Farm contractors and growers need one aircraft that sprays small or steep plots and also maps them. Tractors get stuck or crush the crop there, and a crew of two arrives in a van. They want a six-rotor carrier drone: a bare craft that takes a spraying or camera module under its body. Modules will be built to whatever mounting face the craft offers.

It works outdoors in sun, rain and spray mist, lands on rough ground and is washed after use. It holds its position by satellite. One person makes it ready, changes the battery and packs it away without tools.

The crews' battery packs are given: 22.2 V, 30 Ah, 230 x 130 x 70 mm, 3.6 kg.

The maker is a small airframe firm with machining, sheet-metal, tube, plastics, printing, bonding and electronics benches. Moulders, laminators, foundries, coaters and dealers in drone components are within reach.

| Target | Value |
|---|---|
| Yearly volume | 100 |
| Payload | 3 kg |
| Mass with battery, no payload | 9 kg at most |
| Hover at 12 kg take-off mass | 35 min on 870 W |
| Full rotor speed | 2,400 rpm at most |
| Upward load at each rotor's mounting | 45 N |
| Full lift over take-off weight | 1.5 at least |
| Span over the turning propellers | 2,600 mm at most |
| Longest packed item | 1,100 mm |
| Height for a payload under its mounting face | 300 mm at least |
| Payload supply at 22.2 V | 3 A at least |
| Touchdown with full load, no damage | 1.2 m/s |
| Closed body | IP65 |

The designer's answer:

## What the numbers ask for

The pack holds 22.2 V x 30 Ah = 666 Wh. Hovering 35 min on 870 W takes about 508 Wh, which leaves a quarter in reserve. At 12 kg each rotor lifts 12 x 9.81 / 6 = 19.6 N.

Three load cases size the structure:

- **Full throttle:** 45 N up at each motor.
- **Touchdown:** 1.2 m/s with full load.
- **Handling:** side pushes on a motor, and a lid that is pulled open by hand.

## Rotors, arms and body

| Choice | Taken | Alternative | Why it loses |
|---|---|---|---|
| Propeller | 29 in, 736 mm across, axes on an 800 mm radius | 24 in, 610 mm | Disc area falls to 0.69, so hover power rises 1.2 times, to about 1,050 W at 12 kg |
| Packing | arms that plug in | arms that fold | 0.1 mm of play in a 40 mm high hinge moves the motor 1.2 mm; over the 105 mm that a tube sits in its sleeve it is 0.5 mm |
| Body | moulded PA6 skin over an alloy frame | carbon-epoxy monocoque | About 1 kg lighter by estimate, but laid up and trimmed by hand round six necks, 100 times a year |
| Arm loads | carried by the frame | carried by the skin | Damp PA6 is far softer than aluminium, and creeps |

Neighbouring axes are 800 mm apart, so the tips clear each other by 64 mm. The body choice costs mass, and I count that below.

## Turning the propellers

At 870 W each motor draws 145 W. With about three quarters of that reaching the shaft at an estimated 1,550 rpm (162 rad/s), the torque is 0.67 N m. An 8108 outrunner of 150 rpm/V is rated at 1.0 N m and peaks at 1.5, so it drives the propeller directly in hover. Lift of 1.5 times the weight takes 33 N and 1.1 N m per motor; how long it bears that above its rating has to be tested. 45 N would take 0.67 x 45 / 19.6 = 1.54 N m, just over the peak. Its own preloaded bearings carry the thrust. Each controller is limited to 22 A. Six of them draw 132 A at most, within the 150 A of the battery connector.

## Getting 45 N from motor to frame

The motor sits on a milled mount clamped to a 35 x 1 mm carbon tube. The tube slides into an aluminium sleeve, where a hand-turned M40 x 1 collar pulls a ferrule against the sleeve's mouth. A slot in a nylon insert at the tube's root straddles a 5 mm rib, so the arm is clocked before its electrical plug meets.

Outside the frame the sleeve carries at most 45 N x (800 - 262) mm = 24.2 N m. Its 37 / 35.1 mm section has a modulus of 945 mm³, so the stress is 26 MPa. It is higher where the jaws bear on the thin wall: I estimate 114 MPa. A touchdown at 1.4 m/s about doubles that, which is the sleeve's limit. A ring closes each rib's jaws, so they can't spread, and holds the sleeve round.

The payload hangs on the ribs at a radius of 127 mm, so thrust turns a rib with up to 45 x (800 - 127) = 30.3 N m. The ties under the rim and the belly plate stand about 117 mm apart in height, so each takes up to 260 N per rib, even if the tray between them takes none. Five ties and the hinge bracket close the upper ring.

The skin swells with heat and damp. It therefore floats on 1 mm of elastic adhesive over the ties and the belly plate.

## A lid that one hand opens

The hatch is 330 mm across and the battery's diagonal is 264 mm. A sponge ring, 5 mm free, is squeezed into a 3 mm gap. At 13 kPa over 5,360 mm² it pushes with 70 N, half on the hinge and half on the latch.

The hinge is a gooseneck inside the seal. The lid with its fittings weighs about 0.28 kg, which is 0.28 x 9.81 x 0.2 = 0.55 N m when level. A 1 N m friction insert holds it at any angle in still air; the torque of a gust has to be worked out. The latch is a quarter-turn rod with its handle under the nose; its finger draws the lid down a ramp. The lid is polycarbonate, which lets the satellite signal through.

## Legs that spring

Four struts plug into two bowed 21 x 1.4 mm cross tubes, which bend on landing. I estimate 73 N/mm for the whole gear. At 13.4 kg and 1.2 m/s, with the rotors still carrying the weight, the peak is 1.2 x √(73,000 x 13.4) = 1.19 kN, with 16 mm of travel. Two cross webs stiffen the frame above the tubes.

## Pieces and how they are made

| Pieces | Material | Process and what it asks |
|---|---|---|
| Body shell | PA6 | Rotomoulded hollow in a split tool, then routed; nothing may fit its inside closely |
| Lid | PC | Formed from sheet over a raised tool; 4° draft at the lip |
| Ribs, jaw rings | 7075 | Routed flat; ribs faced from 6 to 5 mm because their thickness keys the arms |
| Ties, bracket, webs | 5052 | Laser-cut and folded; ears drilled after folding, as they space the ribs |
| Belly plate, tray, damper plate, mount covers | 6061 | Laser-cut; the tray folded |
| Gooseneck, cheeks, lid ring | 7075 | Laser-cut; pin seats reamed |
| Keeper | 304 stainless | Laser-cut, folded, tumbled where the finger runs |
| Sleeves, collars, ferrules, latch hub | 6061 | Turned |
| Motor mounts | 6061 | Milled; red at the nose, black elsewhere |
| Cross tubes, skids, latch rod | 6061 | Bent to round bends |
| Struts; lid beam | 7075; 6061 | Sawn and drilled |
| Saddles, tees, tube inserts, latch block | PA12 | Printed from nylon powder, so no tools at this volume |
| Lid gasket; distribution board | EPDM foam; FR4 | Cut from sheet; etched and populated |

Motors, controllers, propellers, carbon tubes, avionics, seals, the friction insert and screws are bought.

## Wires

The battery feeds a distribution board on the belly plate through an 8 AWG pair. From there a 14 AWG pair runs to each arm's root socket, where a throttle lead from the flight controller joins it, and on inside the tube. Motor power runs below the tray. Signal leads pass round its edge. Pulling the battery plug is the only hard isolation; the arming button only cuts the throttle signals.

## Building and mending it

1. Lower the six ribs through the hatch. Screw on the belly plate and saddles, then webs, ties and hinge bracket.
2. Bond in the sleeves, each on a mandrel keyed like an arm. Then gun the elastic bonds.
3. Fit ports, landing gear, board and tray, then latch and lid.
4. Build each arm from its root outward and plug it in. Propellers go on last.

An arm comes off by hand with the lid shut. Four bolts free a cross tube, and 18 screws free the tray.

## Check against the brief

| Target | Verdict |
|---|---|
| 100 a year | Not shown: no process needs more, but the bench hours for two craft a week have to be added up |
| Payload 3 kg | Not fully shown. It hangs on four M3 pillars, 127 x 220 mm, screwed into the ribs; take-off mass is then 13.4 kg. Touchdown at 1.2 m/s with the skids free pulls each with 3 x (1,190 / 13.4 + 9.81) / 4 = 74 N, but side loads also bend their aluminium studs, whose size must be worked out before release |
| 9 kg | **Missed:** about 10.35 kg, of which body and frame are 1.95 and the battery 3.6; the mends below add to it. The monocoque would still leave 10.35 - 1 = 9.35 kg, so before release I need the buyer's answer: may the craft weigh more than 9 kg, and is the monocoque worth its handwork? |
| 35 min on 870 W | To be tested; at 12 kg the craft carries only some 1.6 kg of payload, and with the full 3 kg I estimate 30 min on 1,000 W |
| 2,400 rpm | To be tested |
| 45 N per mounting | To be tested; stresses above |
| Lift 1.5 times weight | To be tested; 6 x 43.9 / 131 N = 2.0 at the motors' peak torque, and 1.7 if the rotors fall short |
| Span 2,600 mm | Met: 2,336 mm |
| Packed item 1,100 mm | Met: 952 mm, an arm with its propeller turned along it |
| No tools | Met for arms and battery: collars, latch and straps; a module must bring thumb screws for the pillars |
| Payload height 300 mm | Met: 350 mm under the pillars, for a module that fits between the legs and the antennas |
| Payload supply 3 A | Not shown in heat: 3 A is 75% of the 4 A fuse, the usual ceiling at 25 °C. Its derating in the closed body has to be worked out; a larger fuse needs a socket above 4 A |
| Touchdown 1.2 m/s | **Missed** with the skids held, as in a rut; see below. Once that is mended, to be tested before release with the skids free and held; I estimate the limit at 1.4 m/s if they slide |
| IP65 | To be tested; the motors stay open and their mounts drain |
| Sun, spray mist, washing | Open: struts, cross tubes, skids, latch rod, lid ring and payload pillars are bare aluminium and must be anodised; lid and motors are to be tested with spray, and the unpainted PA12 saddles and tees in sun |
| Position by satellite | To be tested with the motors loaded; if the battery leads disturb the compass, it must move away from them |

Two weak spots, still in the model below, must be mended before release:

- **Vibration.** One upright mode of the arms is estimated at 26 Hz, and the rotors hover at about that speed. The propellers are therefore bought balanced, and the first craft needs a vibration survey. The arms and their seats in the frame must be stiffened until this mode stands well above the full-load hover, 1,550 / 60 x √(13.4 / 12) = 27 Hz, and clear of the two blades' beat at twice the hover speed; how much has to be worked out, and it adds mass.
- **Hard landings.** Gear and frame reach their limits together at about 1.4 m/s, so the legs are no fuse. If the skids can't slide apart, the battery dents the tray. Ruts will hold them, so the tray needs more strength under the battery; its thickness has to be worked out, and costs some mass. Held legs hardly spring, so sleeves, ribs, saddles and payload pillars must be checked for 1.2 m/s too, and strengthened where they fall short.

design.py (build123d, millimetres) builds the pieces and their assembly, and ends with product, the parts list, where each made piece names the folder of its shop programs. Its other words: bodies: what moves as one, the first standing still; joins: how the copies of a body hold; joints: a tree, each at 0 in the pose drawn; after: joints that move first; holds_by: the pair that keeps a setting, or hand, or load; stops: copies that meet at the end of a range; cables: drawn only; order: each copy with the way it comes from, and how far; show: about six seconds of the product at work; yearly: how many are made in a year; spec: the ratings, loads, sizes and flows of such a product; drives: what moves each axis; tools: tool points with their payload; balances: it walks, flies, swims or balances; tolerances: datums, sizes and fits that matter, by piece. Part 1 of 3:

FILE: design.py
"""Six-rotor carrier drone with a one-piece domed body. The red pair of mounts is the nose (-y)."""

import functools
import math

from build123d import *


def sin(a):
    return math.sin(math.radians(a))


def cos(a):
    return math.cos(math.radians(a))


def tan(a):
    return math.tan(math.radians(a))


def polar(r, a):
    return r * cos(a), r * sin(a)


UP = (Align.CENTER, Align.CENTER, Align.MIN)
DOWN = (Align.CENTER, Align.CENTER, Align.MAX)
CORNERS = [(1, 1), (-1, 1), (-1, -1), (1, -1)]
M3_CLOSE, M3_CLEAR, M4_CLEAR, M3_SINK = 3.2, 3.4, 4.5, 6.72
M3_THREAD, TAP_RUN = 6, 2
GLUE, RUBBER_GRIP, DOWEL, PRESS = 0.1, 0.3, 4, 0.02
BITE = 0.04  # knurls, spring pins and sprung contacts are larger than this over their holes when free

# Layout. Heights of the body's pieces are measured from the plane of the arms.
ARMS, MOTOR_R = 6, 800
ARM_ANGLES = [360 / ARMS * k for k in range(ARMS)]
BAY_ANGLES = [a + 30 for a in ARM_ANGLES]
ROTORS = ["left", "rear left", "rear right", "right", "front right", "front left"]
SPINS = [1, -1, 1, -1, 1, -1]
BLADE_ANGLES = [96, -51, 41, 74, -24, 22]

# Body shell
SHELL_R, SIDE_R = 230, 78
BELLY_R = SHELL_R - SIDE_R
WALL = 1.5
SOCKET_ROOT, SOCKET_END, SOCKET_D, SOCKET_TAPER, SOCKET_EDGE, BLEND = 184, 266, 78, 17, 5, 72
NECK_D, MOUTH_R = 41, 325
LEDGE_Z, LAND_Z, LAND_R, HATCH_R = 66, 67.5, 184, 165  # stepped rim
SKIN_BOND = 1  # elastic adhesive, gunned into this gap while shims set it, lets the skin swell and shrink on the ties and the belly plate
RIM_Z, FLOOR_Z = LAND_Z - WALL - SKIN_BOND, -SIDE_R - SKIN_BOND

# Belly plate and what passes through it
BELLY_OPENING_R, BELLY_PLATE_R, BELLY_T, BELLY_EDGE, PORT_D, PORT_THREAD = 136, 150, 0.8, 0.3, 12.5, 9
VENT_AT, BUTTON_AT, STATIC_AT, PAYLOAD_SOCKET_AT, ANTENNAS_AT = (0, 115), (118, -32), (118, 28), (-88, -32), [(-118, 28), (-118, -28)]
PORTS = [VENT_AT, BUTTON_AT, STATIC_AT, PAYLOAD_SOCKET_AT, *ANTENNAS_AT]
PILLAR_H, ANTENNA_H = 30, 80

# Lid
LID_R, DOME_R, DOME_Z, LID_EDGE, LID_CREASE, LID_LIP_Z, LID_DRAFT = 190, 174, 135, 3, 1.5, 66.6, 4
LID_WALL = 1
GASKET, GASKET_GAP, GASKET_RADII = 5, 3, (168, 173)  # soft closed-cell EPDM sponge, 13 kPa as squeezed: 35 N each on latch and hinge. Drawn free
LID_RING_T, LID_RING_RADII, LID_TAB = 1, (165, 184), (32, 130)
LID_BEAM, LID_BEAM_WALL, LID_BEAM_END = (10, 12), 0.8, 163
LID_RING_Z = LAND_Z + GASKET_GAP
LID_SEAT_Z = LID_RING_Z + LID_RING_T

# Inner frame: six ribs, joined below by the belly plate, a third of the way up by the tray, and under the rim by a ring of ties
RIB_T, RIB_TOE, RIB_POST, RIB_HEEL, RIB_SPINE, RIB_TIP, RIB_TOP, RELIEF = 5, 61, 100, 132, 190, 257, 49, 1.6
RIB_PLATE, RIB_T_BAND = 6, 0.04  # the rib's thickness keys its arm, so it is faced from thicker plate to within this
TRAY_Z, TENON, WIRE_WINDOW = -38, (110, 120), (200, 7)
RIB_BACK = [(RIB_HEEL, FLOOR_Z), (RIB_HEEL, -74), (167, -71), (199, -54), (RIB_TIP, -22)]
RIB_FRONT = [(RIB_SPINE, RIB_TOP), (RIB_SPINE, -18), (162, TRAY_Z), (RIB_POST, TRAY_Z), (RIB_POST, -68), (RIB_TOE, -68), (RIB_TOE, FLOOR_Z)]
RIB_WINDOWS = [[(104, -42), (134, -42), (131, -68), (110, -68), (110, -52)], [(137, -48), (160, -48), (164, -68), (134, -71)],
               [(163, -42), (189, -23), (167, -68)], [(170, -66), (193, -23), (198, -51)], [(197, -15), (225, -23), (249, -22), (201, -49)],
               [(198, 14), (225, 23), (246, 22), (200, 45)]]
JAW_RING_D, JAW_RING_T, JAW_RING_CROWN, PRONG_Z, PRONG_PLAY, PRONG_LEAD = 43, 5, 9, -RIB_BACK[-1][1], 0.4, 0.5
FOOT_SCREWS, TRAY_SCREWS, SPINE_SCREWS, POST_SCREW = (65, 109, 127), (138, 154), (44, 32, -11), -56
TIE_T, BRACKET_T, EAR, EAR_W, EAR_TIP, TIE_HALF, TIE_FLANGE = 1, 1, 3.8, 11, 4.5, 87, (90, 9)
TIE_R, TIE_CORNER = RIB_SPINE * cos(30) + EAR * sin(30), RIB_SPINE * sin(30) - EAR * cos(30)
TIE_WINDOW, TIE_WINDOWS = (32, 12), [(15, 42), (55, 40), (-52, 40)]
BRACKET_FLANGE, BRACKET_SLOT = (160, 13), (9.2, -3, 58.5)
BRACKET_WINDOWS = [[(13, 48), (13, -10), (73, -10)], [(19, 50), (79, 24), (79, -7)]]
WEB_R, WEB_CORNER = RIB_POST * cos(30) + EAR * sin(30), RIB_POST * sin(30) - EAR * cos(30)
WEB_EAR, WEB_FLANGE, WEB_HOLE, WEB_NUTS, CLINCH_D = 18, (80, 10), 16, (-28, 0, 28), 4.2
WEB_NUT_R = WEB_R - 2 * TIE_T - WEB_FLANGE[1] / 2
TRAY_T, TRAY_BEND, TRAY_FLAT, TRAY_R, TRAY_FLANGE = 0.8, 2.5, 144, 160, (130, 4)
TRAY_LIP, TRAY_WINDOWS = (72, 14), [[(0, 8), (36, 72), (-36, 72)], [(9, 0), (52, 70), (52, -70)]]
TRAY_TOP = TRAY_Z + TRAY_T
TRAY_HOLES = [polar(r, a) for a in ARM_ANGLES for r in TRAY_SCREWS] + [(x, side * WEB_NUT_R) for side in (1, -1) for x in WEB_NUTS]
HINGE_BAY, LATCH_BAY, INLET_BAY = 1, 4, 0
WEB_BAYS, GEAR_ARMS, SIDE_ARMS = (1, 4), (1, 2, 4, 5), (0, 3)

# Gooseneck hinge with a friction insert, inside the seal at the rear
HINGE_Y, HINGE_Z, BARREL, HINGE_SHAFT, KNUCKLE_R, LID_OPEN = 199, 47, (8, 11), 21, 6.5, 105
NECK_RADII, GOOSENECK_W, SPOKE_T, SPOKE_ANGLE, TOE_T, TOE_Y = (42, 48.5), 8, 6, 273, 4.5, 145
CHEEK_T, CHEEK_SCREWS, CHEEK_EDGE, CHEEK_WINDOW = 5, (56, -10), 5, [(171, 49), (194, 41), (171, -8)]
CHEEK_X, LID_STOP_R, LID_STOP_L = BARREL[1] / 2 + 0.2 + CHEEK_T / 2, 18, 20
LID_STOP = polar(LID_STOP_R, SPOKE_ANGLE - LID_OPEN - math.degrees(math.asin((SPOKE_T + DOWEL) / 2 / LID_STOP_R)))
LID_SCREWS = [(0, 149), (0, 157)]

# Latch: a handle under the nose turns a rod, whose finger runs up the ramp of a keeper on the lid and drops into its notch
LATCH_AT, LATCH_ROD, LATCH_PLAY, LATCH_PORT = (-16, -156), 6, 0.3, 10
HANDLE_Z, HANDLE_BEND, HANDLE_RUN = -81, 16, 34
HUB, HUB_BORE, FINGER_Z, FINGER_L, FINGER_ANGLE, STOP_PIN = (12, 10), 6.1, 61, 45, 15, (3, 22)
HUB_Z, LATCH_END_PLAY = FINGER_Z - HUB[1] / 2, 0.7
BLOCK_ZS, BLOCK_W, BLOCK_T, BLOCK_SCREWS = (40, HUB_Z - LATCH_END_PLAY), 28, 5, [(-10, 48), (10, 48)]
BLOCK_BACK = TIE_R - TIE_T + LATCH_AT[1]
THRUST_WASHER = (6.4, 12, 1.6)
STOP_PIN_Z = BLOCK_ZS[0] - THRUST_WASHER[2] - (STOP_PIN[0] + BITE) / 2
LATCH_OPEN, BLOCK_NOSE, STOP_LUG = 88, (14, 12, 8), (5.5, 6.5)
STOP_ANGLE = LATCH_OPEN / 2
KEEPER_X, KEEPER_T, KEEPER_YS, KEEPER_FOOT, KEEPER_FLANGE, DETENT = 24, 1.5, (-4, 26), 44, 11, 0.45
LID_PRESSED = -math.degrees(DETENT / (HINGE_Y - LATCH_AT[1]))  # the finger presses the lid so much further down to pass the notch's lip
KEEPER_RAMP, KEEPER_SCREWS = [(20, 56.5), (31, 48)], [(0, -154), (0, -136)]

# Battery and avionics
BATTERY, GRIP_PAD, END_PAD, STRAP, STRAP_Y = (130, 230, 70), (10, 200, 4), (70, 14, 2), (20, 1.2), 55
GRIP_X, GUARD_PAD, BATTERY_EDGE = 56, (70, *GRIP_PAD[::2]), 4  # the guard pads cover the screws under the battery
CONTROLLER, CONTROLLER_X, DAMPER_PLATE, DAMPER_H, DAMPER_NECK, PAD_T = (40, 64, 16), 102, (52, 96, 0.8), 12, 6.5, 1
DAMPER_HOLES = [(18 * i, 40 * j) for i, j in CORNERS]
GNSS_AT, GNSS, GNSS_EAR, POST_PITCH, POST_H = (-113, -42), (56, 15), (10, 2), 66, 70
POSTS = [(GNSS_AT[0], GNSS_AT[1] + side * POST_PITCH / 2) for side in (-1, 1)]
RECEIVER_AT, RECEIVER, RADIO_AT, RADIO = (-86, 0), (22, 38, 10), (-95, 52), (28, 52, 11)
BOARD_APOTHEM, BOARD_T, BOARD_CORNER, SPACER_H, BOARD_TURN = 55, 1.6, 6, 12, -60
BOARD_HOLES = [(45 * i, 26 * j) for i, j in CORNERS]
BOARD_Z = FLOOR_Z + SPACER_H
XT60, XT60_NOSE, XT60_PLUG, XT60_PITCH, XT60_HOLE, XT60_R, XT60_PIN_R = (15.6, 8.2, 9), 8, 20, 7.2, 2.7, 46, 47  # AMASS XT60PW
MR60, MR60_PITCH, MR60_NOSE, MR60_PLUG = (20.6, 8.2, 6), 5, 7, 16  # AMASS MR60
QS8, QS8_PITCH, QS8_NOSE, QS8_Z, QS8_STRAP, QS8_STRAP_AT = (34, 15, 34), 16, 12, 42, (10, 1.2), -17  # QS8-S
TERMINAL, TERMINAL_PINS, TERMINALS_AT, LUG = (10, 6), (4.435, 1.85), [(8.5, 46), (-8.5, 46)], (10, 1.2, 7, 11)  # Wuerth WP-THRBU M5
OUTLET_AT, PAYLOAD_OUTLET_AT = (0, -47), (-27, -24)  # the board's sockets for the flight controller and the payload

# Arms plug into their sleeves, keyed by the rib, and a screw collar locks them by hand
TUBE_D, TUBE_LENGTH, TUBE_FIT = 35, 523, 35.1
TUBE_WALL, TUBE_NOTCH, LOCATOR_HOLE = 1, (4, 4), 3.1
SLEEVE_R, SLEEVE_D, SLEEVE_END = 225, 37, 8
LEAD_ANGLE, MOUTH_LEAD, TAIL_LEAD, LEAD_BLEND, MOUTH_EDGE = 15, 2.6, 1.5, 2, 0.3  # lead-ins for the O-ring to ISO 3601-2
COLLAR_D, COLLAR_L, COLLAR_NOSE_D, COLLAR_NOSE_L, COLLAR_STEP_D = 43, 11.5, 38.6, 9, 40.5
COLLAR_THREAD, THREAD_X, COLLAR_RELIEF_D, COLLAR_GAP, COLLAR_RING = (40, 1), 2.8, 40.3, 0.4, (37, 2)  # the O-ring brakes the collar
NECK_ROOM, GROOVE_WALL = 2, 0.8  # the moulded neck scatters and swells into this room behind the O-ring's groove
COLLAR_R = MOUTH_R + NECK_ROOM + GROOVE_WALL - COLLAR_GAP
FERRULE_D, FERRULE_L, FERRULE_FLANGE = 36.8, 12, (38.7, 2)
SEAL, SEAL_X, SEAL_GROOVE = (31.5, 2), -2.5, (32, 2.7)  # O-ring in the sleeve's plain bore
INSERT_L, INSERT_LIP, INSERT_HEAD, INSERT_FLATS, INSERT_SPIGOT, KEY_SLOT = 14, 5, 34.7, 15, (8, 1.5), 5.1
TUBE_R = SLEEVE_R + INSERT_LIP + 0.5
ROOT_SOCKET_R = TUBE_R - INSERT_L - 0.5 - MR60[2]
LEAD_SIDES = [-1, -1, 1, -1, -1, 1]  # each arm's leads run on this side of its rib

# Motor mount: x runs outward from the motor's axis
POD_R, POD_X, POD_SHOULDER, POD_Z, DECK_Z = 34, -44, 22, -20, 14
POD_WALL, DECK_T, POD_FILLET, POD_END_WALL = 1.2, 2, 5.5, 2
CLAMP_D, CLAMP_X = 39.5, -82
TUBE_END = TUBE_R + TUBE_LENGTH - MOTOR_R
LUG_W, LUG_Z, LUG_X, CLAMP_SCREW_XS, CLAMP_SCREW_Z = 14, -28.5, -62, (-77.5, -67), -24.7
SLIT, SLIT_SAW, SLIT_Z, SLIT_X, RELIEF_Z, LOCATOR_X, LOCATOR_Z = 1.2, 32, -33, -65.5, -4, -51, -21.5
COVER_T, COVER_LOBE, COVER_THREAD, DRAIN_AT = 0.8, 3.5, 7, (0, 22)
NOSE_BOSS, COVER_HOLES = (POD_R + 1.5, 0), [(-24, 24.4), (-24, -24.4)]
GROMMET_D, LEAD_SLOT_Y, LEAD_SLOT = 16, 28.1, (14, 6)
ESC, ESC_HOLES = (44, 26, 11), [(-16, 0), (16, 0)]

# Motor, a catalogue 8108 outrunner: heights from the mount's deck
MOTOR_D, MOTOR_H, SLOTS, POLES = 88, 26.5, 24, 28
BASE_D, BASE_T, BASE_BOSS, BASE_PILOT, BASE_VENT, COLUMN = 80, 1.5, (44, 6), (22, 1.5), (30, 12, 44), (29, 19.5)
MOTOR_HOLES = [polar(17.5, 45 + 90 * k) for k in range(4)]  # four M4 on a 35 circle
STATOR_D, YOKE_D, STACK_Z, STACK_H, TOOTH_W, COIL_W, COIL_END = 81, 58, 9.5, 8, 3.2, 7, 2.8
RING_BORE, RING_Z, MAGNET = 85.6, 7.5, (2, 7.4)
CAP_HUB_D, CAP_WEB_Z, CAP_RIM_Z, CAP_UNDER_Z, CAP_HUB_Z = 35, 24.5, 23.5, 21, 20
CAP_WINDOWS, WINDOW_RADII, SPOKE_W, WINDOW_CORNER = 6, (23, 40.5), 3.5, 2.5
SHAFT_D, SHAFT_HEAD, SHAFT_PILOT = 10, (13, 1.5), 4
PROP_HOLES = [polar(12.5, 45 + 90 * k) for k in range(4)]  # four M3 on a 25 circle

# Propeller, 29 x 9.5 in. Rows: radius, leading edge, trailing edge, pitch angle, thickness, rise, how oval
PROP_HUB_D, PROP_T = 43, 8
BLADE = [(6, 19, -19, 0, 7.4, 0, 1), (24, 19, -19, 2, 7.2, 0, 1), (42, 21, -20, 9, 6.8, 0, 0.6), (62, 25, -27, 15, 6.2, 0, 0.2),
         (85, 27, -37, 17, 5.6, 0, 0), (115, 28, -42, 16, 5.2, 0.5, 0), (155, 28, -38, 13, 4.6, 1, 0), (205, 27, -31, 10, 3.9, 2, 0),
         (260, 25, -23, 8, 3.1, 3, 0), (310, 22, -17, 7, 2.4, 4, 0), (340, 18, -13, 6, 2, 4.5, 0), (356, 12, -11, 6, 1.6, 5, 0),
         (364, 5, -10, 6, 1.3, 5, 0), (368, -3, -10, 6, 1, 5, 0)]

# Landing gear: the struts plug into two bowed cross tubes, which spring on landing
LEG_D, STRUT_LENGTH, STRUT_ANGLE, STRUT_LEAN = 18, 348, 62, 14
STRUT_WALL, SKID_WALL, PLUG_GRIP, STRUT_PLUG = 0.7, 0.8, 0.2, 40
CROSS_D, CROSS_WALL, CROSS_HALF, CROSS_BEND_R, CROSS_END, CROSS_Y, CROSS_DROP = 21, 1.4, 51, 84, 42, 75.5, 14
SADDLE_X, SADDLE_W, SADDLE_CHEEK, SADDLE_FIT, SADDLE_EAR, SADDLE_BRIDGE = 42, 14, 5, 21.2, (11, 6), (10, 2)
SADDLE_HOLES = [(r * cos(60), r * sin(60) - CROSS_Y) for r in FOOT_SCREWS[:2]]
TEE_D, TEE_SEAT, TEE_H, TEE_ENDS, TEE_WEB, TEE_SLIT = 24, 13, 38, (-18, 25), 10, 1.5
TEE_LEAN = math.degrees(math.asin(sin(STRUT_ANGLE) * sin(STRUT_LEAN)))
TEE_BOLTS = [(17 * tan(TEE_LEAN) + 16.3 * side, 17) for side in (-1, 1)]
SKID_REAR, SKID_FRONT, SKID_BEND_R, SKID_RISE, SKID_TIP = 305, -243, 90, 35, 30
STRUT_RUN = CROSS_END - STRUT_PLUG
STRUT_TOP = (CROSS_HALF + CROSS_BEND_R * sin(STRUT_ANGLE) + STRUT_RUN * cos(STRUT_ANGLE), CROSS_BEND_R * (1 - cos(STRUT_ANGLE)) + STRUT_RUN * sin(STRUT_ANGLE))
STRUT_SPAN = STRUT_LENGTH + TEE_SEAT
SKID_X, SKID_Z = STRUT_TOP[0] + STRUT_SPAN * cos(STRUT_ANGLE), TEE_D / 2
ARM_Z = SKID_Z + (STRUT_TOP[1] + STRUT_SPAN * sin(STRUT_ANGLE)) * cos(STRUT_LEAN) + CROSS_DROP + BELLY_T - FLOOR_Z


# ---------------------------------------------------------------- ways of building

ALONG_X = Plane.YZ.location
ON_EDGE = ALONG_X * Rot(0, 0, 90)
OVER = Rot(180, 0, 0)


def turned(outline, axis=Axis.Z):
    """A solid of revolution from its half section: (radius, z) about Z, or (x, radius) about X."""
    with BuildPart() as piece:
        with BuildSketch(Plane.XZ):
            Polygon(*outline, align=None)
        revolve(axis=axis)
    return piece.part


def rounded(corners, radius):
    """A polygon with all its corners rounded."""
    with BuildSketch(mode=Mode.PRIVATE) as shape:
        with BuildLine():
            Polyline(*corners, close=True)
        make_face()
        fillet(shape.vertices(), radius)
    return shape.sketch


def legs(width, length, *places):
    """The flat legs beyond one bend, side by side along x, with round tips."""
    with BuildSketch(mode=Mode.PRIVATE) as flat:
        with Locations(*[(x, 0) for x in places or (0,)]):
            Rectangle(width, length, align=(Align.CENTER, Align.MIN))
        fillet(flat.vertices().group_by(Axis.Y)[-1], 2)
    return flat.sketch


def folded(web, folds, thick, radius):
    """Bent sheet. A fold is (place, legs, angle): its bend starts on the place's x axis and runs on along y; a positive angle folds up."""
    with BuildPart() as sheet:
        extrude(web, amount=thick, dir=(0, 0, 1))
        for place, flat, angle in folds:
            hinge = Axis((0, 0, thick + radius if angle > 0 else -radius), (1 if angle > 0 else -1, 0, 0))
            for leg in flat.faces():
                straight = Solid.extrude(leg, (0, 0, thick))
                bend = Solid.revolve(straight.faces().sort_by(Axis.Y)[0], abs(angle), hinge)
                add([place * bend, place * straight.rotate(hinge, abs(angle))])
    return sheet.part


def tapped_hole():
    """The room of a blind M3 hole that runs down from z = 0."""
    return turned([(0, 0), (1.5, 0), (1.5, -M3_THREAD), (1.25, -M3_THREAD), (1.25, -M3_THREAD - 1.5), (0, -M3_THREAD - 1.5)])


def facing(at, way):
    """A place at a point, with its z along a direction."""
    return Plane(origin=at, z_dir=way).location


# ---------------------------------------------------------------- body shell and lid

def socket_outline(inset):
    """Half of a socket's cone, inset from the skin."""
    end = SOCKET_END - inset
    tip = SOCKET_D / 2 - inset * (1 / cos(SOCKET_TAPER) - tan(SOCKET_TAPER))
    return [(SOCKET_ROOT, 0), (end, 0), (end, tip), (SOCKET_ROOT, tip + (end - SOCKET_ROOT) * tan(SOCKET_TAPER))]


@functools.cache
def shell_form(inset):
    """The closed form of the body: its skin, or with an inset the room inside."""
    with BuildPart() as socket:
        with BuildSketch(Plane.XZ.rotated((180, 0, 0))):
            Polygon(*socket_outline(inset), align=None)
        revolve(axis=Axis.X)
    between_arms = Plane.XZ.rotated((0, 0, BAY_ANGLES[0]))
    with BuildPart() as form:
        with BuildSketch(between_arms):
            with BuildLine():
                high = SIDE_R - inset
                ThreePointArc((BELLY_R, -high), (SHELL_R - inset, 0), (BELLY_R, high))
                Polyline((BELLY_R, high), (0, high), (0, -high), (BELLY_R, -high))
            make_face()
        revolve(axis=Axis.Z)
        with PolarLocations(0, ARMS):
            add(socket.part)
        fillet(form.edges().filter_by(GeomType.BSPLINE), BLEND + inset)
        shoulders = [e for e in form.edges().filter_by(GeomType.CIRCLE) if abs(e.arc_center.length - SOCKET_END + inset) < 0.01]
        fillet(shoulders, SOCKET_EDGE - inset)
        with Locations(*[Plane.YZ.rotated((0, 0, a)).offset(SHELL_R) for a in ARM_ANGLES]):
            Cylinder(NECK_D / 2 - inset, MOUTH_R - SHELL_R - inset, align=UP)
        if inset:
            fillet([e for e in form.edges().filter_by(GeomType.CIRCLE) if abs(e.radius - NECK_D / 2 + inset) < 0.01], inset)
        with BuildSketch(between_arms):
            step = LAND_R - inset * tan(22.5)
            Polygon((0, LAND_Z - inset), (step, LAND_Z - inset), (step + LAND_Z - LEDGE_Z, LEDGE_Z - inset),
                    (SHELL_R, LEDGE_Z - inset), (SHELL_R, SIDE_R + 1), (0, SIDE_R + 1), align=None)
        revolve(axis=Axis.Z, mode=Mode.SUBTRACT)
    return form.part


def make_body_shell():
    """Its inside fits nothing closely: the sleeves pass the necks' drilled ends, and elastic adhesive fills the room behind them."""
    with BuildPart() as shell:
        add(shell_form(0))
        add(shell_form(WALL), mode=Mode.SUBTRACT)
        with BuildSketch(Plane.XY.offset(LAND_Z)):
            Circle(HATCH_R)
        with BuildSketch(Plane.XY.offset(-SIDE_R)):
            Circle(BELLY_OPENING_R)
            with Locations(LATCH_AT):
                Circle(LATCH_PORT / 2)
        extrude(amount=2 * WALL, both=True, mode=Mode.SUBTRACT)
        with Locations(*[Plane.YZ.rotated((0, 0, a)).offset(MOUTH_R) for a in ARM_ANGLES]):
            Cylinder(SLEEVE_D / 2 + GLUE, 4 * WALL, mode=Mode.SUBTRACT)
    return shell.part


def lid_form(inset, bottom):
    """The solid under the lid's skin, or under its inner face, down to bottom."""
    flange = LID_SEAT_Z + LID_WALL
    sphere = (DOME_R ** 2 + (DOME_Z - flange) ** 2) / (2 * (DOME_Z - flange))
    flange -= inset
    crease = math.sqrt((sphere - inset) ** 2 - (flange - DOME_Z + sphere) ** 2)
    lip = [(LID_R - inset - (z - LID_LIP_Z) * tan(LID_DRAFT), z) for z in (flange, bottom)]
    with BuildPart() as form:
        with BuildSketch(Plane.XZ.rotated((0, 0, 90))) as half:
            with BuildLine():
                TangentArc((0, DOME_Z - inset), (crease, flange), tangent=(1, 0))
                Polyline((crease, flange), *lip, (0, bottom), (0, DOME_Z - inset))
            make_face()
            inner, outer = half.vertices().filter_by_position(Axis.Y, flange - 0.01, flange + 0.01).sort_by(Axis.X)
            fillet(outer, LID_EDGE - inset)
            fillet(half.vertices().sort_by_distance(inner)[0], LID_CREASE + inset)
        revolve(axis=Axis.Z)
    return form.part


def make_lid():
    with BuildPart() as lid:
        add(lid_form(0, LID_LIP_Z))
        add(lid_form(LID_WALL, LID_LIP_Z - 1), mode=Mode.SUBTRACT)
    return lid.part


def make_lid_ring():
    """Its two tabs lie under the ends of the beam."""
    width, reach = LID_TAB
    with BuildPart() as ring:
        with BuildSketch(mode=Mode.PRIVATE) as opening:
            Circle(LID_RING_RADII[0])
            with PolarLocations(reach, 2, 90):
                RectangleRounded(2 * width, width, 8, align=(Align.MIN, Align.CENTER), mode=Mode.SUBTRACT)
            fillet([v for v in opening.vertices() if abs(v.Y) > reach + width / 2], 10)
        with BuildSketch():
            Circle(LID_RING_RADII[1])
            add(opening.sketch, mode=Mode.SUBTRACT)
            with Locations(*LID_SCREWS, *KEEPER_SCREWS):
                Circle(M3_CLEAR / 2, mode=Mode.SUBTRACT)
        extrude(amount=LID_RING_T)
    return ring.part


def make_lid_beam():
    """A channel from the hinge to the keeper. It keeps the dome from warping, so that they squeeze the gasket on all sides."""
    width, height = LID_BEAM
    with BuildPart() as beam:
        with BuildSketch(Plane.XZ):
            Trapezoid(2 * LID_BEAM_END, height, 45, align=(Align.CENTER, Align.MIN))
        extrude(amount=width / 2, both=True)
        with Locations((0, 0, LID_BEAM_WALL)):
            Box(2 * LID_BEAM_END, width - 2 * LID_BEAM_WALL, height, align=UP, mode=Mode.SUBTRACT)
        with Locations(*[(y, 0) for _, y in LID_SCREWS + KEEPER_SCREWS]):
            Hole(M3_CLEAR / 2)
    return beam.part


def make_lid_gasket():
    with BuildPart() as gasket:
        with BuildSketch():
            Circle(GASKET_RADII[1])
            Circle(GASKET_RADII[0], mode=Mode.SUBTRACT)
        extrude(amount=GASKET)
    return gasket.part


def make_latch_rod():
    """Its lower end is bent into the handle, which points aft when the lid is locked."""
    top = HUB_Z + HUB[1]
    with BuildPart() as rod:
        with BuildLine(Plane.YZ):
            Line((0, top), (0, HANDLE_Z))
            bend = JernArc((0, HANDLE_Z), (0, -1), HANDLE_BEND, 90)
            PolarLine(bend @ 1, HANDLE_RUN, 0)
        with BuildSketch(Plane.XY.offset(top)):
            Circle(LATCH_ROD / 2)
        sweep()
        for diameter, z, angle in ((DOWEL - PRESS, FINGER_Z, FINGER_ANGLE), (STOP_PIN[0], STOP_PIN_Z, -STOP_ANGLE)):
            with Locations(Pos(0, 0, z) * Rot(0, 0, angle) * Plane.YZ.location):
                Cylinder(diameter / 2, 2 * LATCH_ROD, mode=Mode.SUBTRACT)
    return rod.part


def make_latch_hub():
    """Rests on the block while the latch is open, and backs the finger, which is pressed through hub and rod."""
    with BuildPart() as hub:
        Cylinder(HUB[0] / 2, HUB[1], align=UP)
        Hole(HUB_BORE / 2)
        with Locations(Plane.YZ * Pos(0, FINGER_Z - HUB_Z)):
            Hole((DOWEL - PRESS) / 2)
    return hub.part


def make_latch_block():
    """The rod's upper bearing; its back is screwed to the tie at the nose, and the stop pin bears on a washer under it.
    The two flanks of a lug under its nose stop the pin, clear of the tie."""
    with BuildPart() as block:
        with BuildSketch():
            Circle(HUB[0] / 2)
            Rectangle(HUB[0], BLOCK_BACK, align=(Align.CENTER, Align.MAX))
            with Locations((0, -BLOCK_BACK)):
                Rectangle(BLOCK_W, BLOCK_T, align=(Align.CENTER, Align.MIN))
        extrude(amount=BLOCK_ZS[1] - BLOCK_ZS[0])
        Box(*BLOCK_NOSE, align=(Align.CENTER, Align.MIN, Align.MIN))
        Hole((LATCH_ROD + LATCH_PLAY) / 2)
        chamfer(block.edges().filter_by(GeomType.CIRCLE).group_by(Axis.Z)[0].sort_by(SortBy.RADIUS)[0], 0.5)
        with BuildSketch():
            with Locations((0, BLOCK_NOSE[1])):
                Rectangle(BLOCK_NOSE[0], STOP_LUG[0], align=(Align.CENTER, Align.MAX))
            for side in (-1, 1):
                Rectangle(BLOCK_W, STOP_PIN[0] + BITE, rotation=side * STOP_ANGLE, mode=Mode.SUBTRACT)
        extrude(amount=-STOP_LUG[1])
        with Locations(*[Plane.XZ * Pos(x, z - BLOCK_ZS[0]) for x, z in BLOCK_SCREWS]):
            Hole(M3_CLEAR / 2)
    return block.part


def keeper_sheet():
    """x runs aft from the latch rod, y is the height. If the latch is already locked, the keeper stands on the finger and holds the lid 18 ajar."""
    rest, seat, top = (KEEPER_X + KEEPER_T / 2) * tan(FINGER_ANGLE), FINGER_Z - DOWEL / 2, LID_RING_Z - 2 * KEEPER_T
    (back, front), mouth, tip = KEEPER_YS, seat + DOWEL + 2 * DETENT, KEEPER_RAMP[-1][0]
    with BuildSketch(mode=Mode.PRIVATE) as web:
        Polygon((back, top), (back, KEEPER_FOOT), (tip, KEEPER_FOOT), *KEEPER_RAMP[::-1], (rest + 3.5, seat + DETENT), (rest + 2, seat + DETENT),
                (rest + 0.9, seat), (rest - 3, seat), (rest - 3, mouth), (front, mouth), (front, top), align=None)
        fillet([v for v in web.vertices() if v.Y < seat - DETENT or abs(v.X - rest + 3) < 0.01], 1.2)
    return web.sketch, [(Pos((back + front) / 2, top), legs(front - back, KEEPER_FLANGE), -90)], KEEPER_T, KEEPER_T


def keeper_holes():
    """Their mouths on the flange, and the way out of each."""
    return [((y - LATCH_AT[1], LID_RING_Z, x - LATCH_AT[0] - KEEPER_X), (0, 1, 0)) for x, y in KEEPER_SCREWS]


def make_keeper():
    with BuildPart() as keeper:
        add(folded(*keeper_sheet()))
        with Locations(*[facing(*hole) for hole in keeper_holes()]):
            Hole(3 / 2, KEEPER_T)
    return keeper.part


def cheek_outline():
    """From the side; its origin is on the hinge's axis."""
    back = TIE_R - HINGE_Y
    top, bottom = CHEEK_SCREWS[0] + CHEEK_EDGE - HINGE_Z, CHEEK_SCREWS[1] - CHEEK_EDGE - HINGE_Z
    brow, chin = (LID_STOP[0] + DOWEL, top), (back + 2 * CHEEK_EDGE, bottom)

    def touch(point, side):
        return polar(KNUCKLE_R, math.degrees(math.atan2(point[1], point[0]) + side * math.acos(KNUCKLE_R / math.hypot(*point))))

    with BuildSketch(mode=Mode.PRIVATE) as side:
        with BuildLine():
            Polyline(touch(brow, -1), brow, (back, top), (back, bottom), chin, touch(chin, 1))
            ThreePointArc(touch(chin, 1), (KNUCKLE_R, 0), touch(brow, -1))
        make_face()
        add(rounded([(y - HINGE_Y, z - HINGE_Z) for y, z in CHEEK_WINDOW], 3), mode=Mode.SUBTRACT)
    return side.sketch


def make_hinge_cheek():
    """Two of them carry the friction insert's shaft and the pin that stops the open lid."""
    with BuildPart() as cheek:
        extrude(Plane.YZ * cheek_outline(), amount=CHEEK_T / 2, both=True)
        with Locations(Plane.YZ, Plane.YZ * Pos(*LID_STOP)):
            Hole((DOWEL - PRESS) / 2)
        with Locations(*[facing((0, TIE_R - HINGE_Y, z - HINGE_Z), (0, -1, 0)) for z in CHEEK_SCREWS]):
            add(tapped_hole(), mode=Mode.SUBTRACT)
    return cheek.part


def gooseneck_outline():
    """A spoke from the axis, an arc that passes through the hatch, and a toe under the lid ring."""
    inner, outer = NECK_RADII
    top, toe = LID_RING_Z - HINGE_Z, TOE_Y - HINGE_Y

    def on_spoke(radius, side):
        return polar(radius, SPOKE_ANGLE + side * math.degrees(math.asin(SPOKE_T / 2 / radius)))

    crown, throat = (-math.sqrt(inner ** 2 - top ** 2), top), (-math.sqrt(outer ** 2 - (top - TOE_T) ** 2), top - TOE_T)
    with BuildSketch(mode=Mode.PRIVATE) as side:
        with BuildLine():
            Line(on_spoke(KNUCKLE_R, -1), on_spoke(inner, -1))
            ThreePointArc(on_spoke(inner, -1), (-inner, 0), crown)
            Polyline(crown, (toe, top), (toe, top - TOE_T), throat)
            ThreePointArc(throat, (-outer, 0), on_spoke(outer, 1))
            Line(on_spoke(outer, 1), on_spoke(KNUCKLE_R, 1))
            ThreePointArc(on_spoke(KNUCKLE_R, 1), (0, KNUCKLE_R), on_spoke(KNUCKLE_R, -1))
        make_face()
        corners = [throat, *[on_spoke(radius, way) for radius, way in ((inner, -1), (outer, 1), (KNUCKLE_R, -1), (KNUCKLE_R, 1))]]
        fillet([side.vertices().sort_by_distance((*at, 0))[0] for at in corners], 3)
    return side.sketch


def make_gooseneck():
    through, blind = [(x, y - HINGE_Y, LID_RING_Z - HINGE_Z) for x, y in LID_SCREWS]
    with BuildPart() as gooseneck:
        extrude(Plane.YZ * gooseneck_outline(), amount=GOOSENECK_W / 2, both=True)
        with Locations(Plane.YZ):
            Hole((BARREL[0] - BITE) / 2)
        with Locations(through):
            Hole(3 / 2, TOE_T + 2)
        with Locations(blind):
            add(tapped_hole(), mode=Mode.SUBTRACT)
    return gooseneck.part


# ---------------------------------------------------------------- inner frame

def rib_outline():
    """x runs outward, y up. The jaws hold the sleeve and end in prongs for their ring; the notch holds the arm's socket, and the tongues key the arm."""
    jaw, notch, (window, gap) = SLEEVE_D / 2 + GLUE, MR60[0] / 2 + GLUE, WIRE_WINDOW
    tip = RIB_TIP + JAW_RING_T
    prong = [(RIB_TIP, PRONG_Z), (tip - PRONG_LEAD, PRONG_Z), (tip, PRONG_Z - PRONG_LEAD), (tip, jaw + PRONG_LEAD)]
    mouth = [(tip - PRONG_LEAD, jaw), (SLEEVE_R, jaw), (SLEEVE_R, notch), (ROOT_SOCKET_R, notch), (ROOT_SOCKET_R, gap), (window, gap)]
    with BuildSketch(mode=Mode.PRIVATE) as plate:
        Polygon(*RIB_BACK, *[(r, -z) for r, z in prong[1:] + mouth], *(prong + mouth)[::-1], (window, RIB_TOP), *RIB_FRONT, align=None)
        inside = [(window, gap), (window, -gap), *RIB_FRONT[1:3], RIB_FRONT[4]]
        fillet([plate.vertices().sort_by_distance((*at, 0))[0] for at in inside], 2.5)
        with Locations((TENON[0], TRAY_Z)):
            Rectangle(TENON[1] - TENON[0], TRAY_T - GLUE, align=(Align.MIN, Align.MIN))
        with Locations(*[(r + RELIEF, side * z) for r, z in (mouth[1], mouth[3]) for side in (-1, 1)], (TENON[0] - RELIEF, TRAY_Z), (TENON[1] + RELIEF, TRAY_Z)):
            Circle(RELIEF, mode=Mode.SUBTRACT)
        for corners in RIB_WINDOWS:
            add(rounded(corners, 2.5), mode=Mode.SUBTRACT)
    return plate.sketch


def rib_holes():
    """The mouths of the tapped holes in the rib's edge, and the way out of each."""
    return ([((r, FLOOR_Z, 0), (0, -1, 0)) for r in FOOT_SCREWS] + [((r, TRAY_Z, 0), (0, 1, 0)) for r in TRAY_SCREWS]
            + [((RIB_SPINE, z, 0), (-1, 0, 0)) for z in SPINE_SCREWS] + [((RIB_POST, POST_SCREW, 0), (-1, 0, 0))])


def make_rib():
    with BuildPart() as rib:
        extrude(rib_outline(), amount=RIB_T / 2, both=True)
        with Locations(*[facing(*hole) for hole in rib_holes()]):
            add(tapped_hole(), mode=Mode.SUBTRACT)
    return rib.part


def make_jaw_ring():
    """Ties the two jaws of a rib together round the sleeve, and takes the arm's load all round the sleeve's thin wall."""
    width, floor = RIB_T + PRONG_PLAY, PRONG_Z + GLUE
    with BuildPart() as ring:
        with BuildSketch() as plate:
            Circle(JAW_RING_D / 2)
            with PolarLocations(0, 2, 45):
                Rectangle(JAW_RING_D / 2, JAW_RING_D / 2, align=Align.MIN)
            corners = plate.vertices().sort_by(Axis.Y)
            fillet([corners[0], corners[-1]], JAW_RING_CROWN)
            Circle(SLEEVE_D / 2 + GLUE, mode=Mode.SUBTRACT)
            Rectangle(width, 2 * floor, mode=Mode.SUBTRACT)
            with GridLocations(width - 2 * RELIEF * cos(45) + GLUE, 2 * (floor - RELIEF * sin(45)) + GLUE, 2, 2):
                Circle(RELIEF, mode=Mode.SUBTRACT)
        extrude(amount=JAW_RING_T)
    return ring.part


TIE_EARS = [(1, SPINE_SCREWS[0]), (-1, SPINE_SCREWS[1])]
BRACKET_EARS = [*TIE_EARS, (1, SPINE_SCREWS[2]), (-1, SPINE_SCREWS[2])]


def wall_sheet(thick, ears):
    """A web from rib to rib, with ears (side, height) for the spines and a flange under the rim. x runs along it, y up, z outward."""
    bend, top = TIE_CORNER - 2 * thick * tan(15), RIM_Z - 2 * thick
    low, high = min(z for _, z in ears) - EAR_W / 2, max(z for _, z in ears) + EAR_W / 2
    half = TIE_FLANGE[0] / 2
    with BuildSketch(mode=Mode.PRIVATE) as web:
        Polygon((-TIE_HALF, low), (TIE_HALF, low), (TIE_HALF, high), (half + 20, high), (half, top), (-half, top), (-half - 20, high), (-TIE_HALF, high), align=None)
        with Locations(*[(side * bend / 2, z) for side, z in ears]):
            Rectangle(bend, EAR_W)
    reach = EAR - 2 * thick * tan(15) + EAR_TIP
    folds = [(Location((side * bend, 0), -90 * side), legs(EAR_W, reach, *[-side * z for s, z in ears if s == side]), -30) for side in (1, -1)]
    return web.sketch, [*folds, (Pos(0, top), legs(*TIE_FLANGE), 90)]


def ear_holes(radius, thick, ears):
    """Their mouths on the side of the ribs' edges, which lie on that radius, and the way out of each."""
    return [((side * radius * sin(30), z, thick - EAR * sin(30)), (side * sin(30), 0, cos(30))) for side, z in ears]


def tie_sheet():
    """One of the five carries the latch block, and one the strap of the battery socket."""
    outline, folds = wall_sheet(TIE_T, TIE_EARS)
    with BuildSketch(mode=Mode.PRIVATE) as web:
        add(outline)
        with Locations(*TIE_WINDOWS):
            SlotOverall(*TIE_WINDOW, mode=Mode.SUBTRACT)
        with Locations((LATCH_AT[0], 0)), Locations(*BLOCK_SCREWS):
            Circle(M3_CLEAR / 2, mode=Mode.SUBTRACT)
        with Locations((QS8_STRAP_AT, QS8_Z + QS8[0] / 2 + QS8_STRAP[1] / 2)):
            SlotOverall(QS8_STRAP[0] + 4, 2, mode=Mode.SUBTRACT)
    return web.sketch, folds, TIE_T, TIE_T


def make_wall_tie():
    with BuildPart() as tie:
        add(folded(*tie_sheet()))
        with Locations(*[facing(*hole) for hole in ear_holes(RIB_SPINE, TIE_T, TIE_EARS)]):
            Hole(M3_CLEAR / 2, 2 * TIE_T)
    return tie.part


def bracket_sheet():
    """The tie at the rear is deeper, with four ears and a second flange, to take the lid's moment into the ribs."""
    outline, folds = wall_sheet(BRACKET_T, BRACKET_EARS)
    (width, low, high), foot = BRACKET_SLOT, SPINE_SCREWS[2] - EAR_W / 2
    with BuildSketch(mode=Mode.PRIVATE) as web:
        add(outline)
        with Locations((0, (low + high) / 2)):
            RectangleRounded(width, high - low, 0.6, mode=Mode.SUBTRACT)
        for corners in BRACKET_WINDOWS:
            for side in (-1, 1):
                add(rounded([(side * x, z) for x, z in corners], 4), mode=Mode.SUBTRACT)
        with Locations(*[(side * CHEEK_X, z) for side in (-1, 1) for z in CHEEK_SCREWS]):
            Circle(M3_CLEAR / 2, mode=Mode.SUBTRACT)
    return web.sketch, [*folds, (Location((0, foot), 180), legs(*BRACKET_FLANGE), 90)], BRACKET_T, BRACKET_T


def make_hinge_bracket():
    with BuildPart() as bracket:
        add(folded(*bracket_sheet()))
        with Locations(*[facing(*hole) for hole in ear_holes(RIB_SPINE, BRACKET_T, BRACKET_EARS)]):
            Hole(M3_CLEAR / 2, 2 * BRACKET_T)
    return bracket.part


WEB_EARS = [(1, POST_SCREW), (-1, POST_SCREW)]


def web_sheet():
    """Stands between two ribs over a cross tube, and takes the roll of a landing on one skid into belly plate and tray."""
    bend, top, foot = WEB_CORNER - 2 * TIE_T * tan(15), TRAY_Z - 2 * TIE_T, FLOOR_Z + 2 * TIE_T
    with BuildSketch(mode=Mode.PRIVATE) as web:
        with Locations((0, (top + foot) / 2)):
            Rectangle(WEB_FLANGE[0], top - foot)
        with Locations((0, POST_SCREW)):
            Rectangle(2 * bend, WEB_EAR)
        with Locations(*[(x, POST_SCREW) for x in WEB_NUTS]):
            Circle(WEB_HOLE / 2, mode=Mode.SUBTRACT)
    ears = [(Location((side * bend, z), -90 * side), legs(WEB_EAR, EAR - 2 * TIE_T * tan(15) + EAR_TIP), -30) for side, z in WEB_EARS]
    return web.sketch, [*ears, (Pos(0, top), legs(*WEB_FLANGE), -90), (Location((0, foot), 180), legs(*WEB_FLANGE), 90)], TIE_T, TIE_T


def web_nuts():
    """The mouths of the clinch nuts' holes under the upper flange, and the way out of each."""
    return [((x, TRAY_Z - TIE_T, WEB_NUT_R - WEB_R + TIE_T), (0, -1, 0)) for x in WEB_NUTS]


def make_cross_web():
    with BuildPart() as web:
        add(folded(*web_sheet()))
        with Locations(*[facing(*hole) for hole in ear_holes(RIB_POST, TIE_T, WEB_EARS)]):
            Hole(M3_CLEAR / 2, 2 * TIE_T)
        with Locations(*[facing(*hole) for hole in web_nuts()]):
            Hole(CLINCH_D / 2, 2 * TIE_T)
    return web.part


def make_belly_plate():
    """Bonded over the shell's opening and to the ribs' feet, which its screw holes locate. Its rim is chamfered where hands lift the craft."""
    with BuildPart() as plate:
        with BuildSketch():
            Circle(BELLY_PLATE_R)
            with Locations(*[polar(r, a) for a in ARM_ANGLES for r in FOOT_SCREWS]):
                Circle(M3_CLOSE / 2, mode=Mode.SUBTRACT)
            with Locations(*[Rot(0, 0, BOARD_TURN) * Pos(*at) for at in BOARD_HOLES]):
                Circle(M3_CLEAR / 2, mode=Mode.SUBTRACT)
            with Locations(*PORTS):
                Circle(PORT_D / 2, mode=Mode.SUBTRACT)
        extrude(amount=BELLY_T)
        chamfer(plate.faces().sort_by(Axis.Z)[0].outer_wire().edges(), BELLY_EDGE)
    return plate.part


def make_rim_bond():
    """The line of elastic adhesive between a tie's flange and the rim; y runs outward from the bend."""
    with BuildPart() as bond:
        extrude(legs(*TIE_FLANGE), amount=SKIN_BOND)
    return bond.part


def tray_sheet():
    """Its edges are folded down against buckling, and two lips stand up as the battery's end stops."""
    edge, lip = TRAY_FLAT - TRAY_BEND - TRAY_T, BATTERY[1] / 2 + END_PAD[2] + TRAY_BEND + TRAY_T
    with BuildSketch(mode=Mode.PRIVATE) as web:
        RegularPolygon(edge, ARMS, major_radius=False)
        Circle(TRAY_R, mode=Mode.INTERSECT)
        with PolarLocations(0, 2):
            for corners in TRAY_WINDOWS:
                add(rounded(corners, 8), mode=Mode.SUBTRACT)
            with Locations((0, lip + 3)):
                RectangleRounded(TRAY_LIP[0] + 6, TRAY_LIP[1] + 12, 2, align=(Align.CENTER, Align.MAX), mode=Mode.SUBTRACT)
            with Locations((0, lip)):
                Rectangle(TRAY_LIP[0], 4, align=(Align.CENTER, Align.MIN))
        with Locations((CONTROLLER_X, 0)):
            with GridLocations(0, 40, 1, 2):
                RectangleRounded(54, 22, 8, mode=Mode.SUBTRACT)
            with Locations(*DAMPER_HOLES):
                Circle(DAMPER_NECK / 2, mode=Mode.SUBTRACT)
        with GridLocations(BATTERY[0] + 4, 2 * STRAP_Y, 2, 2):
            SlotOverall(STRAP[0] + 6, 4, rotation=90, mode=Mode.SUBTRACT)
        with PolarLocations(sum(TENON) / 2, ARMS):
            Rectangle(TENON[1] - TENON[0] + 2 * GLUE, RIB_T + 2 * GLUE, mode=Mode.SUBTRACT)
        with Locations(*TRAY_HOLES, *POSTS):
            Circle(M3_CLEAR / 2, mode=Mode.SUBTRACT)
    lips = [(Rot(0, 0, a) * Pos(0, -lip), legs(*TRAY_LIP), 90) for a in (0, 180)]
    return web.sketch, lips + [(Rot(0, 0, a) * Pos(0, edge), legs(*TRAY_FLANGE), -90) for a in ARM_ANGLES], TRAY_T, TRAY_BEND


def make_tray():
    with BuildPart() as tray:
        add(folded(*tray_sheet()))
    return tray.part


def make_damper_plate():
    with BuildPart() as plate:
        with BuildSketch():
            RectangleRounded(*DAMPER_PLATE[:2], 8)
            with Locations(*DAMPER_HOLES):
                Circle(DAMPER_NECK / 2, mode=Mode.SUBTRACT)
        extrude(amount=DAMPER_PLATE[2])
    return plate.part


def make_power_board():
    with BuildPart() as board:
        with BuildSketch() as outline:
            RegularPolygon(BOARD_APOTHEM, ARMS, major_radius=False, rotation=30)
            fillet(outline.vertices(), BOARD_CORNER)
            with Locations(*BOARD_HOLES):
                Circle(M3_CLOSE / 2, mode=Mode.SUBTRACT)
            with Locations(*TERMINALS_AT), GridLocations(TERMINAL_PINS[0], TERMINAL_PINS[0], 3, 3):
                Circle(TERMINAL_PINS[1] / 2, mode=Mode.SUBTRACT)
            with PolarLocations(XT60_PIN_R, ARMS), GridLocations(0, XT60_PITCH, 1, 2):
                Circle(XT60_HOLE / 2, mode=Mode.SUBTRACT)
        extrude(amount=BOARD_T)
    return board.part


# ---------------------------------------------------------------- arms

def sleeve_outline():
    """The outside and the bore from the tail to the mouth, as (x, radius); x = 0 at COLLAR_R. Both ends of the bore are led in.
    The collar's O-ring lies in a groove between a thin wall and the thread."""
    tail, body, crest, fit = SLEEVE_R - COLLAR_R, SLEEVE_D / 2, COLLAR_THREAD[0] / 2, TUBE_FIT / 2
    wall = [(COLLAR_GAP - GROOVE_WALL, body), (COLLAR_GAP - GROOVE_WALL, crest), (COLLAR_GAP, crest), (COLLAR_GAP, body)]
    return ([(tail, body - 0.3), (tail + 0.3, body), *wall, (THREAD_X, body), (THREAD_X, crest - 0.6), (THREAD_X + 0.6, crest), (SLEEVE_END - 0.6, crest), (SLEEVE_END, crest - 0.6)],
            [(tail, fit + TAIL_LEAD * tan(LEAD_ANGLE)), (tail + TAIL_LEAD, fit), (SLEEVE_END - MOUTH_LEAD, fit), (SLEEVE_END, fit + MOUTH_LEAD * tan(LEAD_ANGLE))])


def make_root_sleeve():
    """The edges that the arm's O-ring meets are rounded; the ring goes in with silicone grease."""
    outside, bore = sleeve_outline()
    with BuildPart() as sleeve:
        with BuildSketch(Plane.XZ) as half:
            Polygon(*outside, *bore[::-1], align=None)
            for corner, radius in zip(bore[1:], (LEAD_BLEND, LEAD_BLEND, MOUTH_EDGE)):
                fillet(half.vertices().sort_by_distance((*corner, 0))[0], radius)
        revolve(axis=Axis.X)
    return sleeve.part


def collar_outline():
    """As for the sleeve. Inside: a seat for the O-ring, the thread, its relief, and the shoulder that draws the ferrule home. Its grip is knurled."""
    outer, relief, thread, bore = COLLAR_D / 2, COLLAR_RELIEF_D / 2, COLLAR_THREAD[0] / 2, FERRULE_D / 2 + 0.1
    shoulder, nose = SLEEVE_END + FERRULE_FLANGE[1], COLLAR_L + COLLAR_NOSE_L
    return ([(COLLAR_GAP, outer - 0.3), (COLLAR_GAP + 0.3, outer), (COLLAR_L - 1, outer), (COLLAR_L, COLLAR_STEP_D / 2), (nose, COLLAR_NOSE_D / 2)],
            [(COLLAR_GAP, relief + 0.4), (COLLAR_GAP + 0.7, relief), (THREAD_X, relief), (THREAD_X, thread), (SLEEVE_END, thread), (SLEEVE_END, relief),
             (shoulder, relief), (shoulder, bore), (nose, bore)])


def make_lock_collar():
    outside, bore = collar_outline()
    return turned(outside + bore[::-1], Axis.X)


def ferrule_outline():
    """x = 0 is the face that meets the sleeve."""
    (flange, thick), body, fit = FERRULE_FLANGE, FERRULE_D / 2, TUBE_FIT / 2
    return [(0, flange / 2), (thick, flange / 2), (thick, body), (FERRULE_L - 0.3, body), (FERRULE_L, body - 0.3)], [(0, fit), (FERRULE_L - 0.3, fit), (FERRULE_L, fit + 0.3)]


def make_ferrule():
    outside, bore = ferrule_outline()
    return turned(outside + bore[::-1], Axis.X)

def make_arm_tube():
    """Bought cut to length, with the notch that clocks the insert in line with the hole that clocks the mount."""
    with BuildPart() as tube:
        with BuildSketch(Plane.YZ):
            Circle(TUBE_D / 2)
            Circle(TUBE_D / 2 - TUBE_WALL, mode=Mode.SUBTRACT)
        extrude(amount=TUBE_LENGTH)
        Box(2 * TUBE_NOTCH[0] + 1, TUBE_NOTCH[1] + 0.05, TUBE_D, align=DOWN, mode=Mode.SUBTRACT)
        with Locations((MOTOR_R + LOCATOR_X - TUBE_R, 0)):
            Cylinder(LOCATOR_HOLE / 2, TUBE_D, align=DOWN, mode=Mode.SUBTRACT)
    return tube.part


def make_tube_insert():
    """Bonded in the tube's root, with the arm's plug potted in it. Its slot takes the rib's tongues before the contacts meet."""
    head, floor, spigot = INSERT_HEAD / 2, SEAL_GROOVE[0] / 2, TUBE_D / 2 - TUBE_WALL - GLUE
    near, far, (length, wall) = SEAL_X - SEAL_GROOVE[1] / 2, SEAL_X + SEAL_GROOVE[1] / 2, INSERT_SPIGOT
    with BuildPart() as insert:
        add(turned([(-INSERT_L, 0), (-INSERT_L, head - 1), (1 - INSERT_L, head), (near, head), (near, floor), (far, floor), (far, head), (0, head),
                    (0, spigot), (length - 0.5, spigot), (length, spigot - 0.5), (length, spigot - wall), (far, spigot - wall), (far, 0)], Axis.X))
        with BuildSketch(Plane.YZ):
            Circle(head)
            Circle(spigot - wall, mode=Mode.SUBTRACT)
            Rectangle(TUBE_NOTCH[1], TUBE_D, align=(Align.CENTER, Align.MAX), mode=Mode.INTERSECT)
        extrude(amount=TUBE_NOTCH[0])
        with BuildSketch(Plane.YZ.offset(-INSERT_L)):
            Rectangle(TUBE_D, TUBE_D)
            Rectangle(INSERT_FLATS, TUBE_D, mode=Mode.SUBTRACT)
            Rectangle(KEY_SLOT, TUBE_D)
        extrude(amount=INSERT_L - INSERT_LIP, mode=Mode.SUBTRACT)
        with BuildSketch():
            Polygon((-INSERT_L, -KEY_SLOT / 2 - 0.6), (0.6 - INSERT_L, -KEY_SLOT / 2), (0.6 - INSERT_L, KEY_SLOT / 2), (-INSERT_L, KEY_SLOT / 2 + 0.6), align=None)
        extrude(amount=head, both=True, mode=Mode.SUBTRACT)
        with Locations(ON_EDGE * Pos(0, 0, -INSERT_L)):
            add(make_keyed_plug(MR60[0] + 2 * GLUE, MR60[1] + 2 * GLUE, INSERT_L), mode=Mode.SUBTRACT)
    return insert.part


def pod_outline(inset=0.0, end=POD_X):
    """The teardrop plan of the pod, from end to its round nose."""
    touch = math.degrees(math.atan2(POD_SHOULDER, POD_X) - math.acos(POD_R / math.hypot(POD_X, POD_SHOULDER)))
    x, y = polar(POD_R - inset, touch)
    half = y - (x - end) * tan(touch - 90)
    with BuildSketch(mode=Mode.PRIVATE) as plan:
        with BuildLine():
            Polyline((x, y), (end, half), (end, -half), (x, -y))
            ThreePointArc((x, -y), (POD_R - inset, 0), (x, y))
        make_face()
    return plan.sketch


def pod_plan(end=POD_X):
    """The pod's outside, with the boss on its nose that takes a cover screw."""
    with BuildSketch(mode=Mode.PRIVATE) as plan:
        add(pod_outline(end=end))
        with Locations(NOSE_BOSS):
            Circle(COVER_LOBE)
        fillet(plan.vertices().filter_by_position(Axis.X, POD_R - COVER_LOBE, POD_R), POD_FILLET)
    return plan.sketch


def pod_pocket():
    with BuildSketch(mode=Mode.PRIVATE) as pocket:
        add(pod_outline(POD_WALL, POD_X + POD_END_WALL))
        with Locations(*COVER_HOLES):
            Circle(COVER_LOBE, mode=Mode.SUBTRACT)
        lobes = [v for v in pocket.vertices() if min(abs(math.dist((v.X, v.Y), at) - COVER_LOBE) for at in COVER_HOLES) < 0.01]
        fillet(lobes + pocket.vertices().group_by(Axis.X)[0], POD_FILLET)
    return pocket.sketch


def clamp_outline():
    """The clamp's section across the tube: a ring with its lug below."""
    with BuildSketch(mode=Mode.PRIVATE) as section:
        Circle(CLAMP_D / 2)
        Rectangle(LUG_W, -LUG_Z, align=(Align.CENTER, Align.MAX))
        fillet(section.vertices().group_by(Axis.Y)[1], POD_FILLET)
        fillet(section.vertices().group_by(Axis.Y)[0], 0.5)
    return section.sketch


def make_motor_mount():
    """A slit along the tube and a cut across it free the clamp's jaws from the pod."""
    with BuildPart() as mount:
        extrude(Plane.YZ.offset(CLAMP_X) * clamp_outline(), amount=POD_X - CLAMP_X, dir=(1, 0, 0))
        for length, top in ((POD_R, LOCATOR_Z), (SLIT, RELIEF_Z)):
            with Locations((LUG_X, 0, top)):
                Box(length, 2 * POD_R, POD_R, align=(Align.MIN, Align.CENTER, Align.MAX), mode=Mode.SUBTRACT)
        extrude(Plane.XY.offset(POD_Z) * pod_plan(), amount=DECK_Z - POD_Z, dir=(0, 0, 1))
        extrude(Plane.XY.offset(POD_Z) * pod_pocket(), amount=DECK_Z - DECK_T - POD_Z, dir=(0, 0, 1), mode=Mode.SUBTRACT)
        add(turned([(CLAMP_X, 0), (POD_X + 5, 0), (POD_X + 5, GROMMET_D / 2), (TUBE_END, GROMMET_D / 2), (TUBE_END, TUBE_FIT / 2),
                    (CLAMP_X + 0.5, TUBE_FIT / 2), (CLAMP_X, TUBE_FIT / 2 + 0.5)], Axis.X), mode=Mode.SUBTRACT)
        with BuildSketch(Plane.XY.offset(DECK_Z)):
            Circle(BASE_PILOT[0] / 2)
            with Locations(*MOTOR_HOLES):
                Circle(M4_CLEAR / 2)
            with Locations((0, LEAD_SLOT_Y)):
                SlotOverall(*LEAD_SLOT)
        extrude(amount=-DECK_T, mode=Mode.SUBTRACT)
        with Locations(*[(x, y, POD_Z) for x, y in (NOSE_BOSS, *COVER_HOLES)], (LOCATOR_X, 0, LOCATOR_Z)):
            Cylinder(3 / 2, COVER_THREAD, align=UP, mode=Mode.SUBTRACT)
            Cylinder(2.5 / 2, COVER_THREAD + TAP_RUN, align=UP, mode=Mode.SUBTRACT)
        with BuildSketch(Plane.XZ):
            SlotCenterPoint((CLAMP_X, SLIT_Z), (SLIT_X, SLIT_Z), SLIT_SAW)
        extrude(amount=SLIT / 2, both=True, mode=Mode.SUBTRACT)
        with Locations(*[Plane.XZ * Pos(x, CLAMP_SCREW_Z) for x in CLAMP_SCREW_XS]):
            Cylinder(3 / 2, LUG_W, mode=Mode.SUBTRACT)
            Cylinder(M3_CLEAR / 2, LUG_W, align=UP, mode=Mode.SUBTRACT)
    return mount.part


def make_mount_cover():
    """Closes the pod and cools the speed controller that is screwed on it. One hole is a drain."""
    with BuildPart() as cover:
        with BuildSketch() as plate:
            add(pod_plan(POD_X + 0.5))
            fillet(plate.vertices().group_by(Axis.X)[0], 2)
            with Locations(NOSE_BOSS, *COVER_HOLES, *ESC_HOLES, DRAIN_AT):
                Circle(M3_CLEAR / 2, mode=Mode.SUBTRACT)
        extrude(amount=COVER_T)
    return cover.part
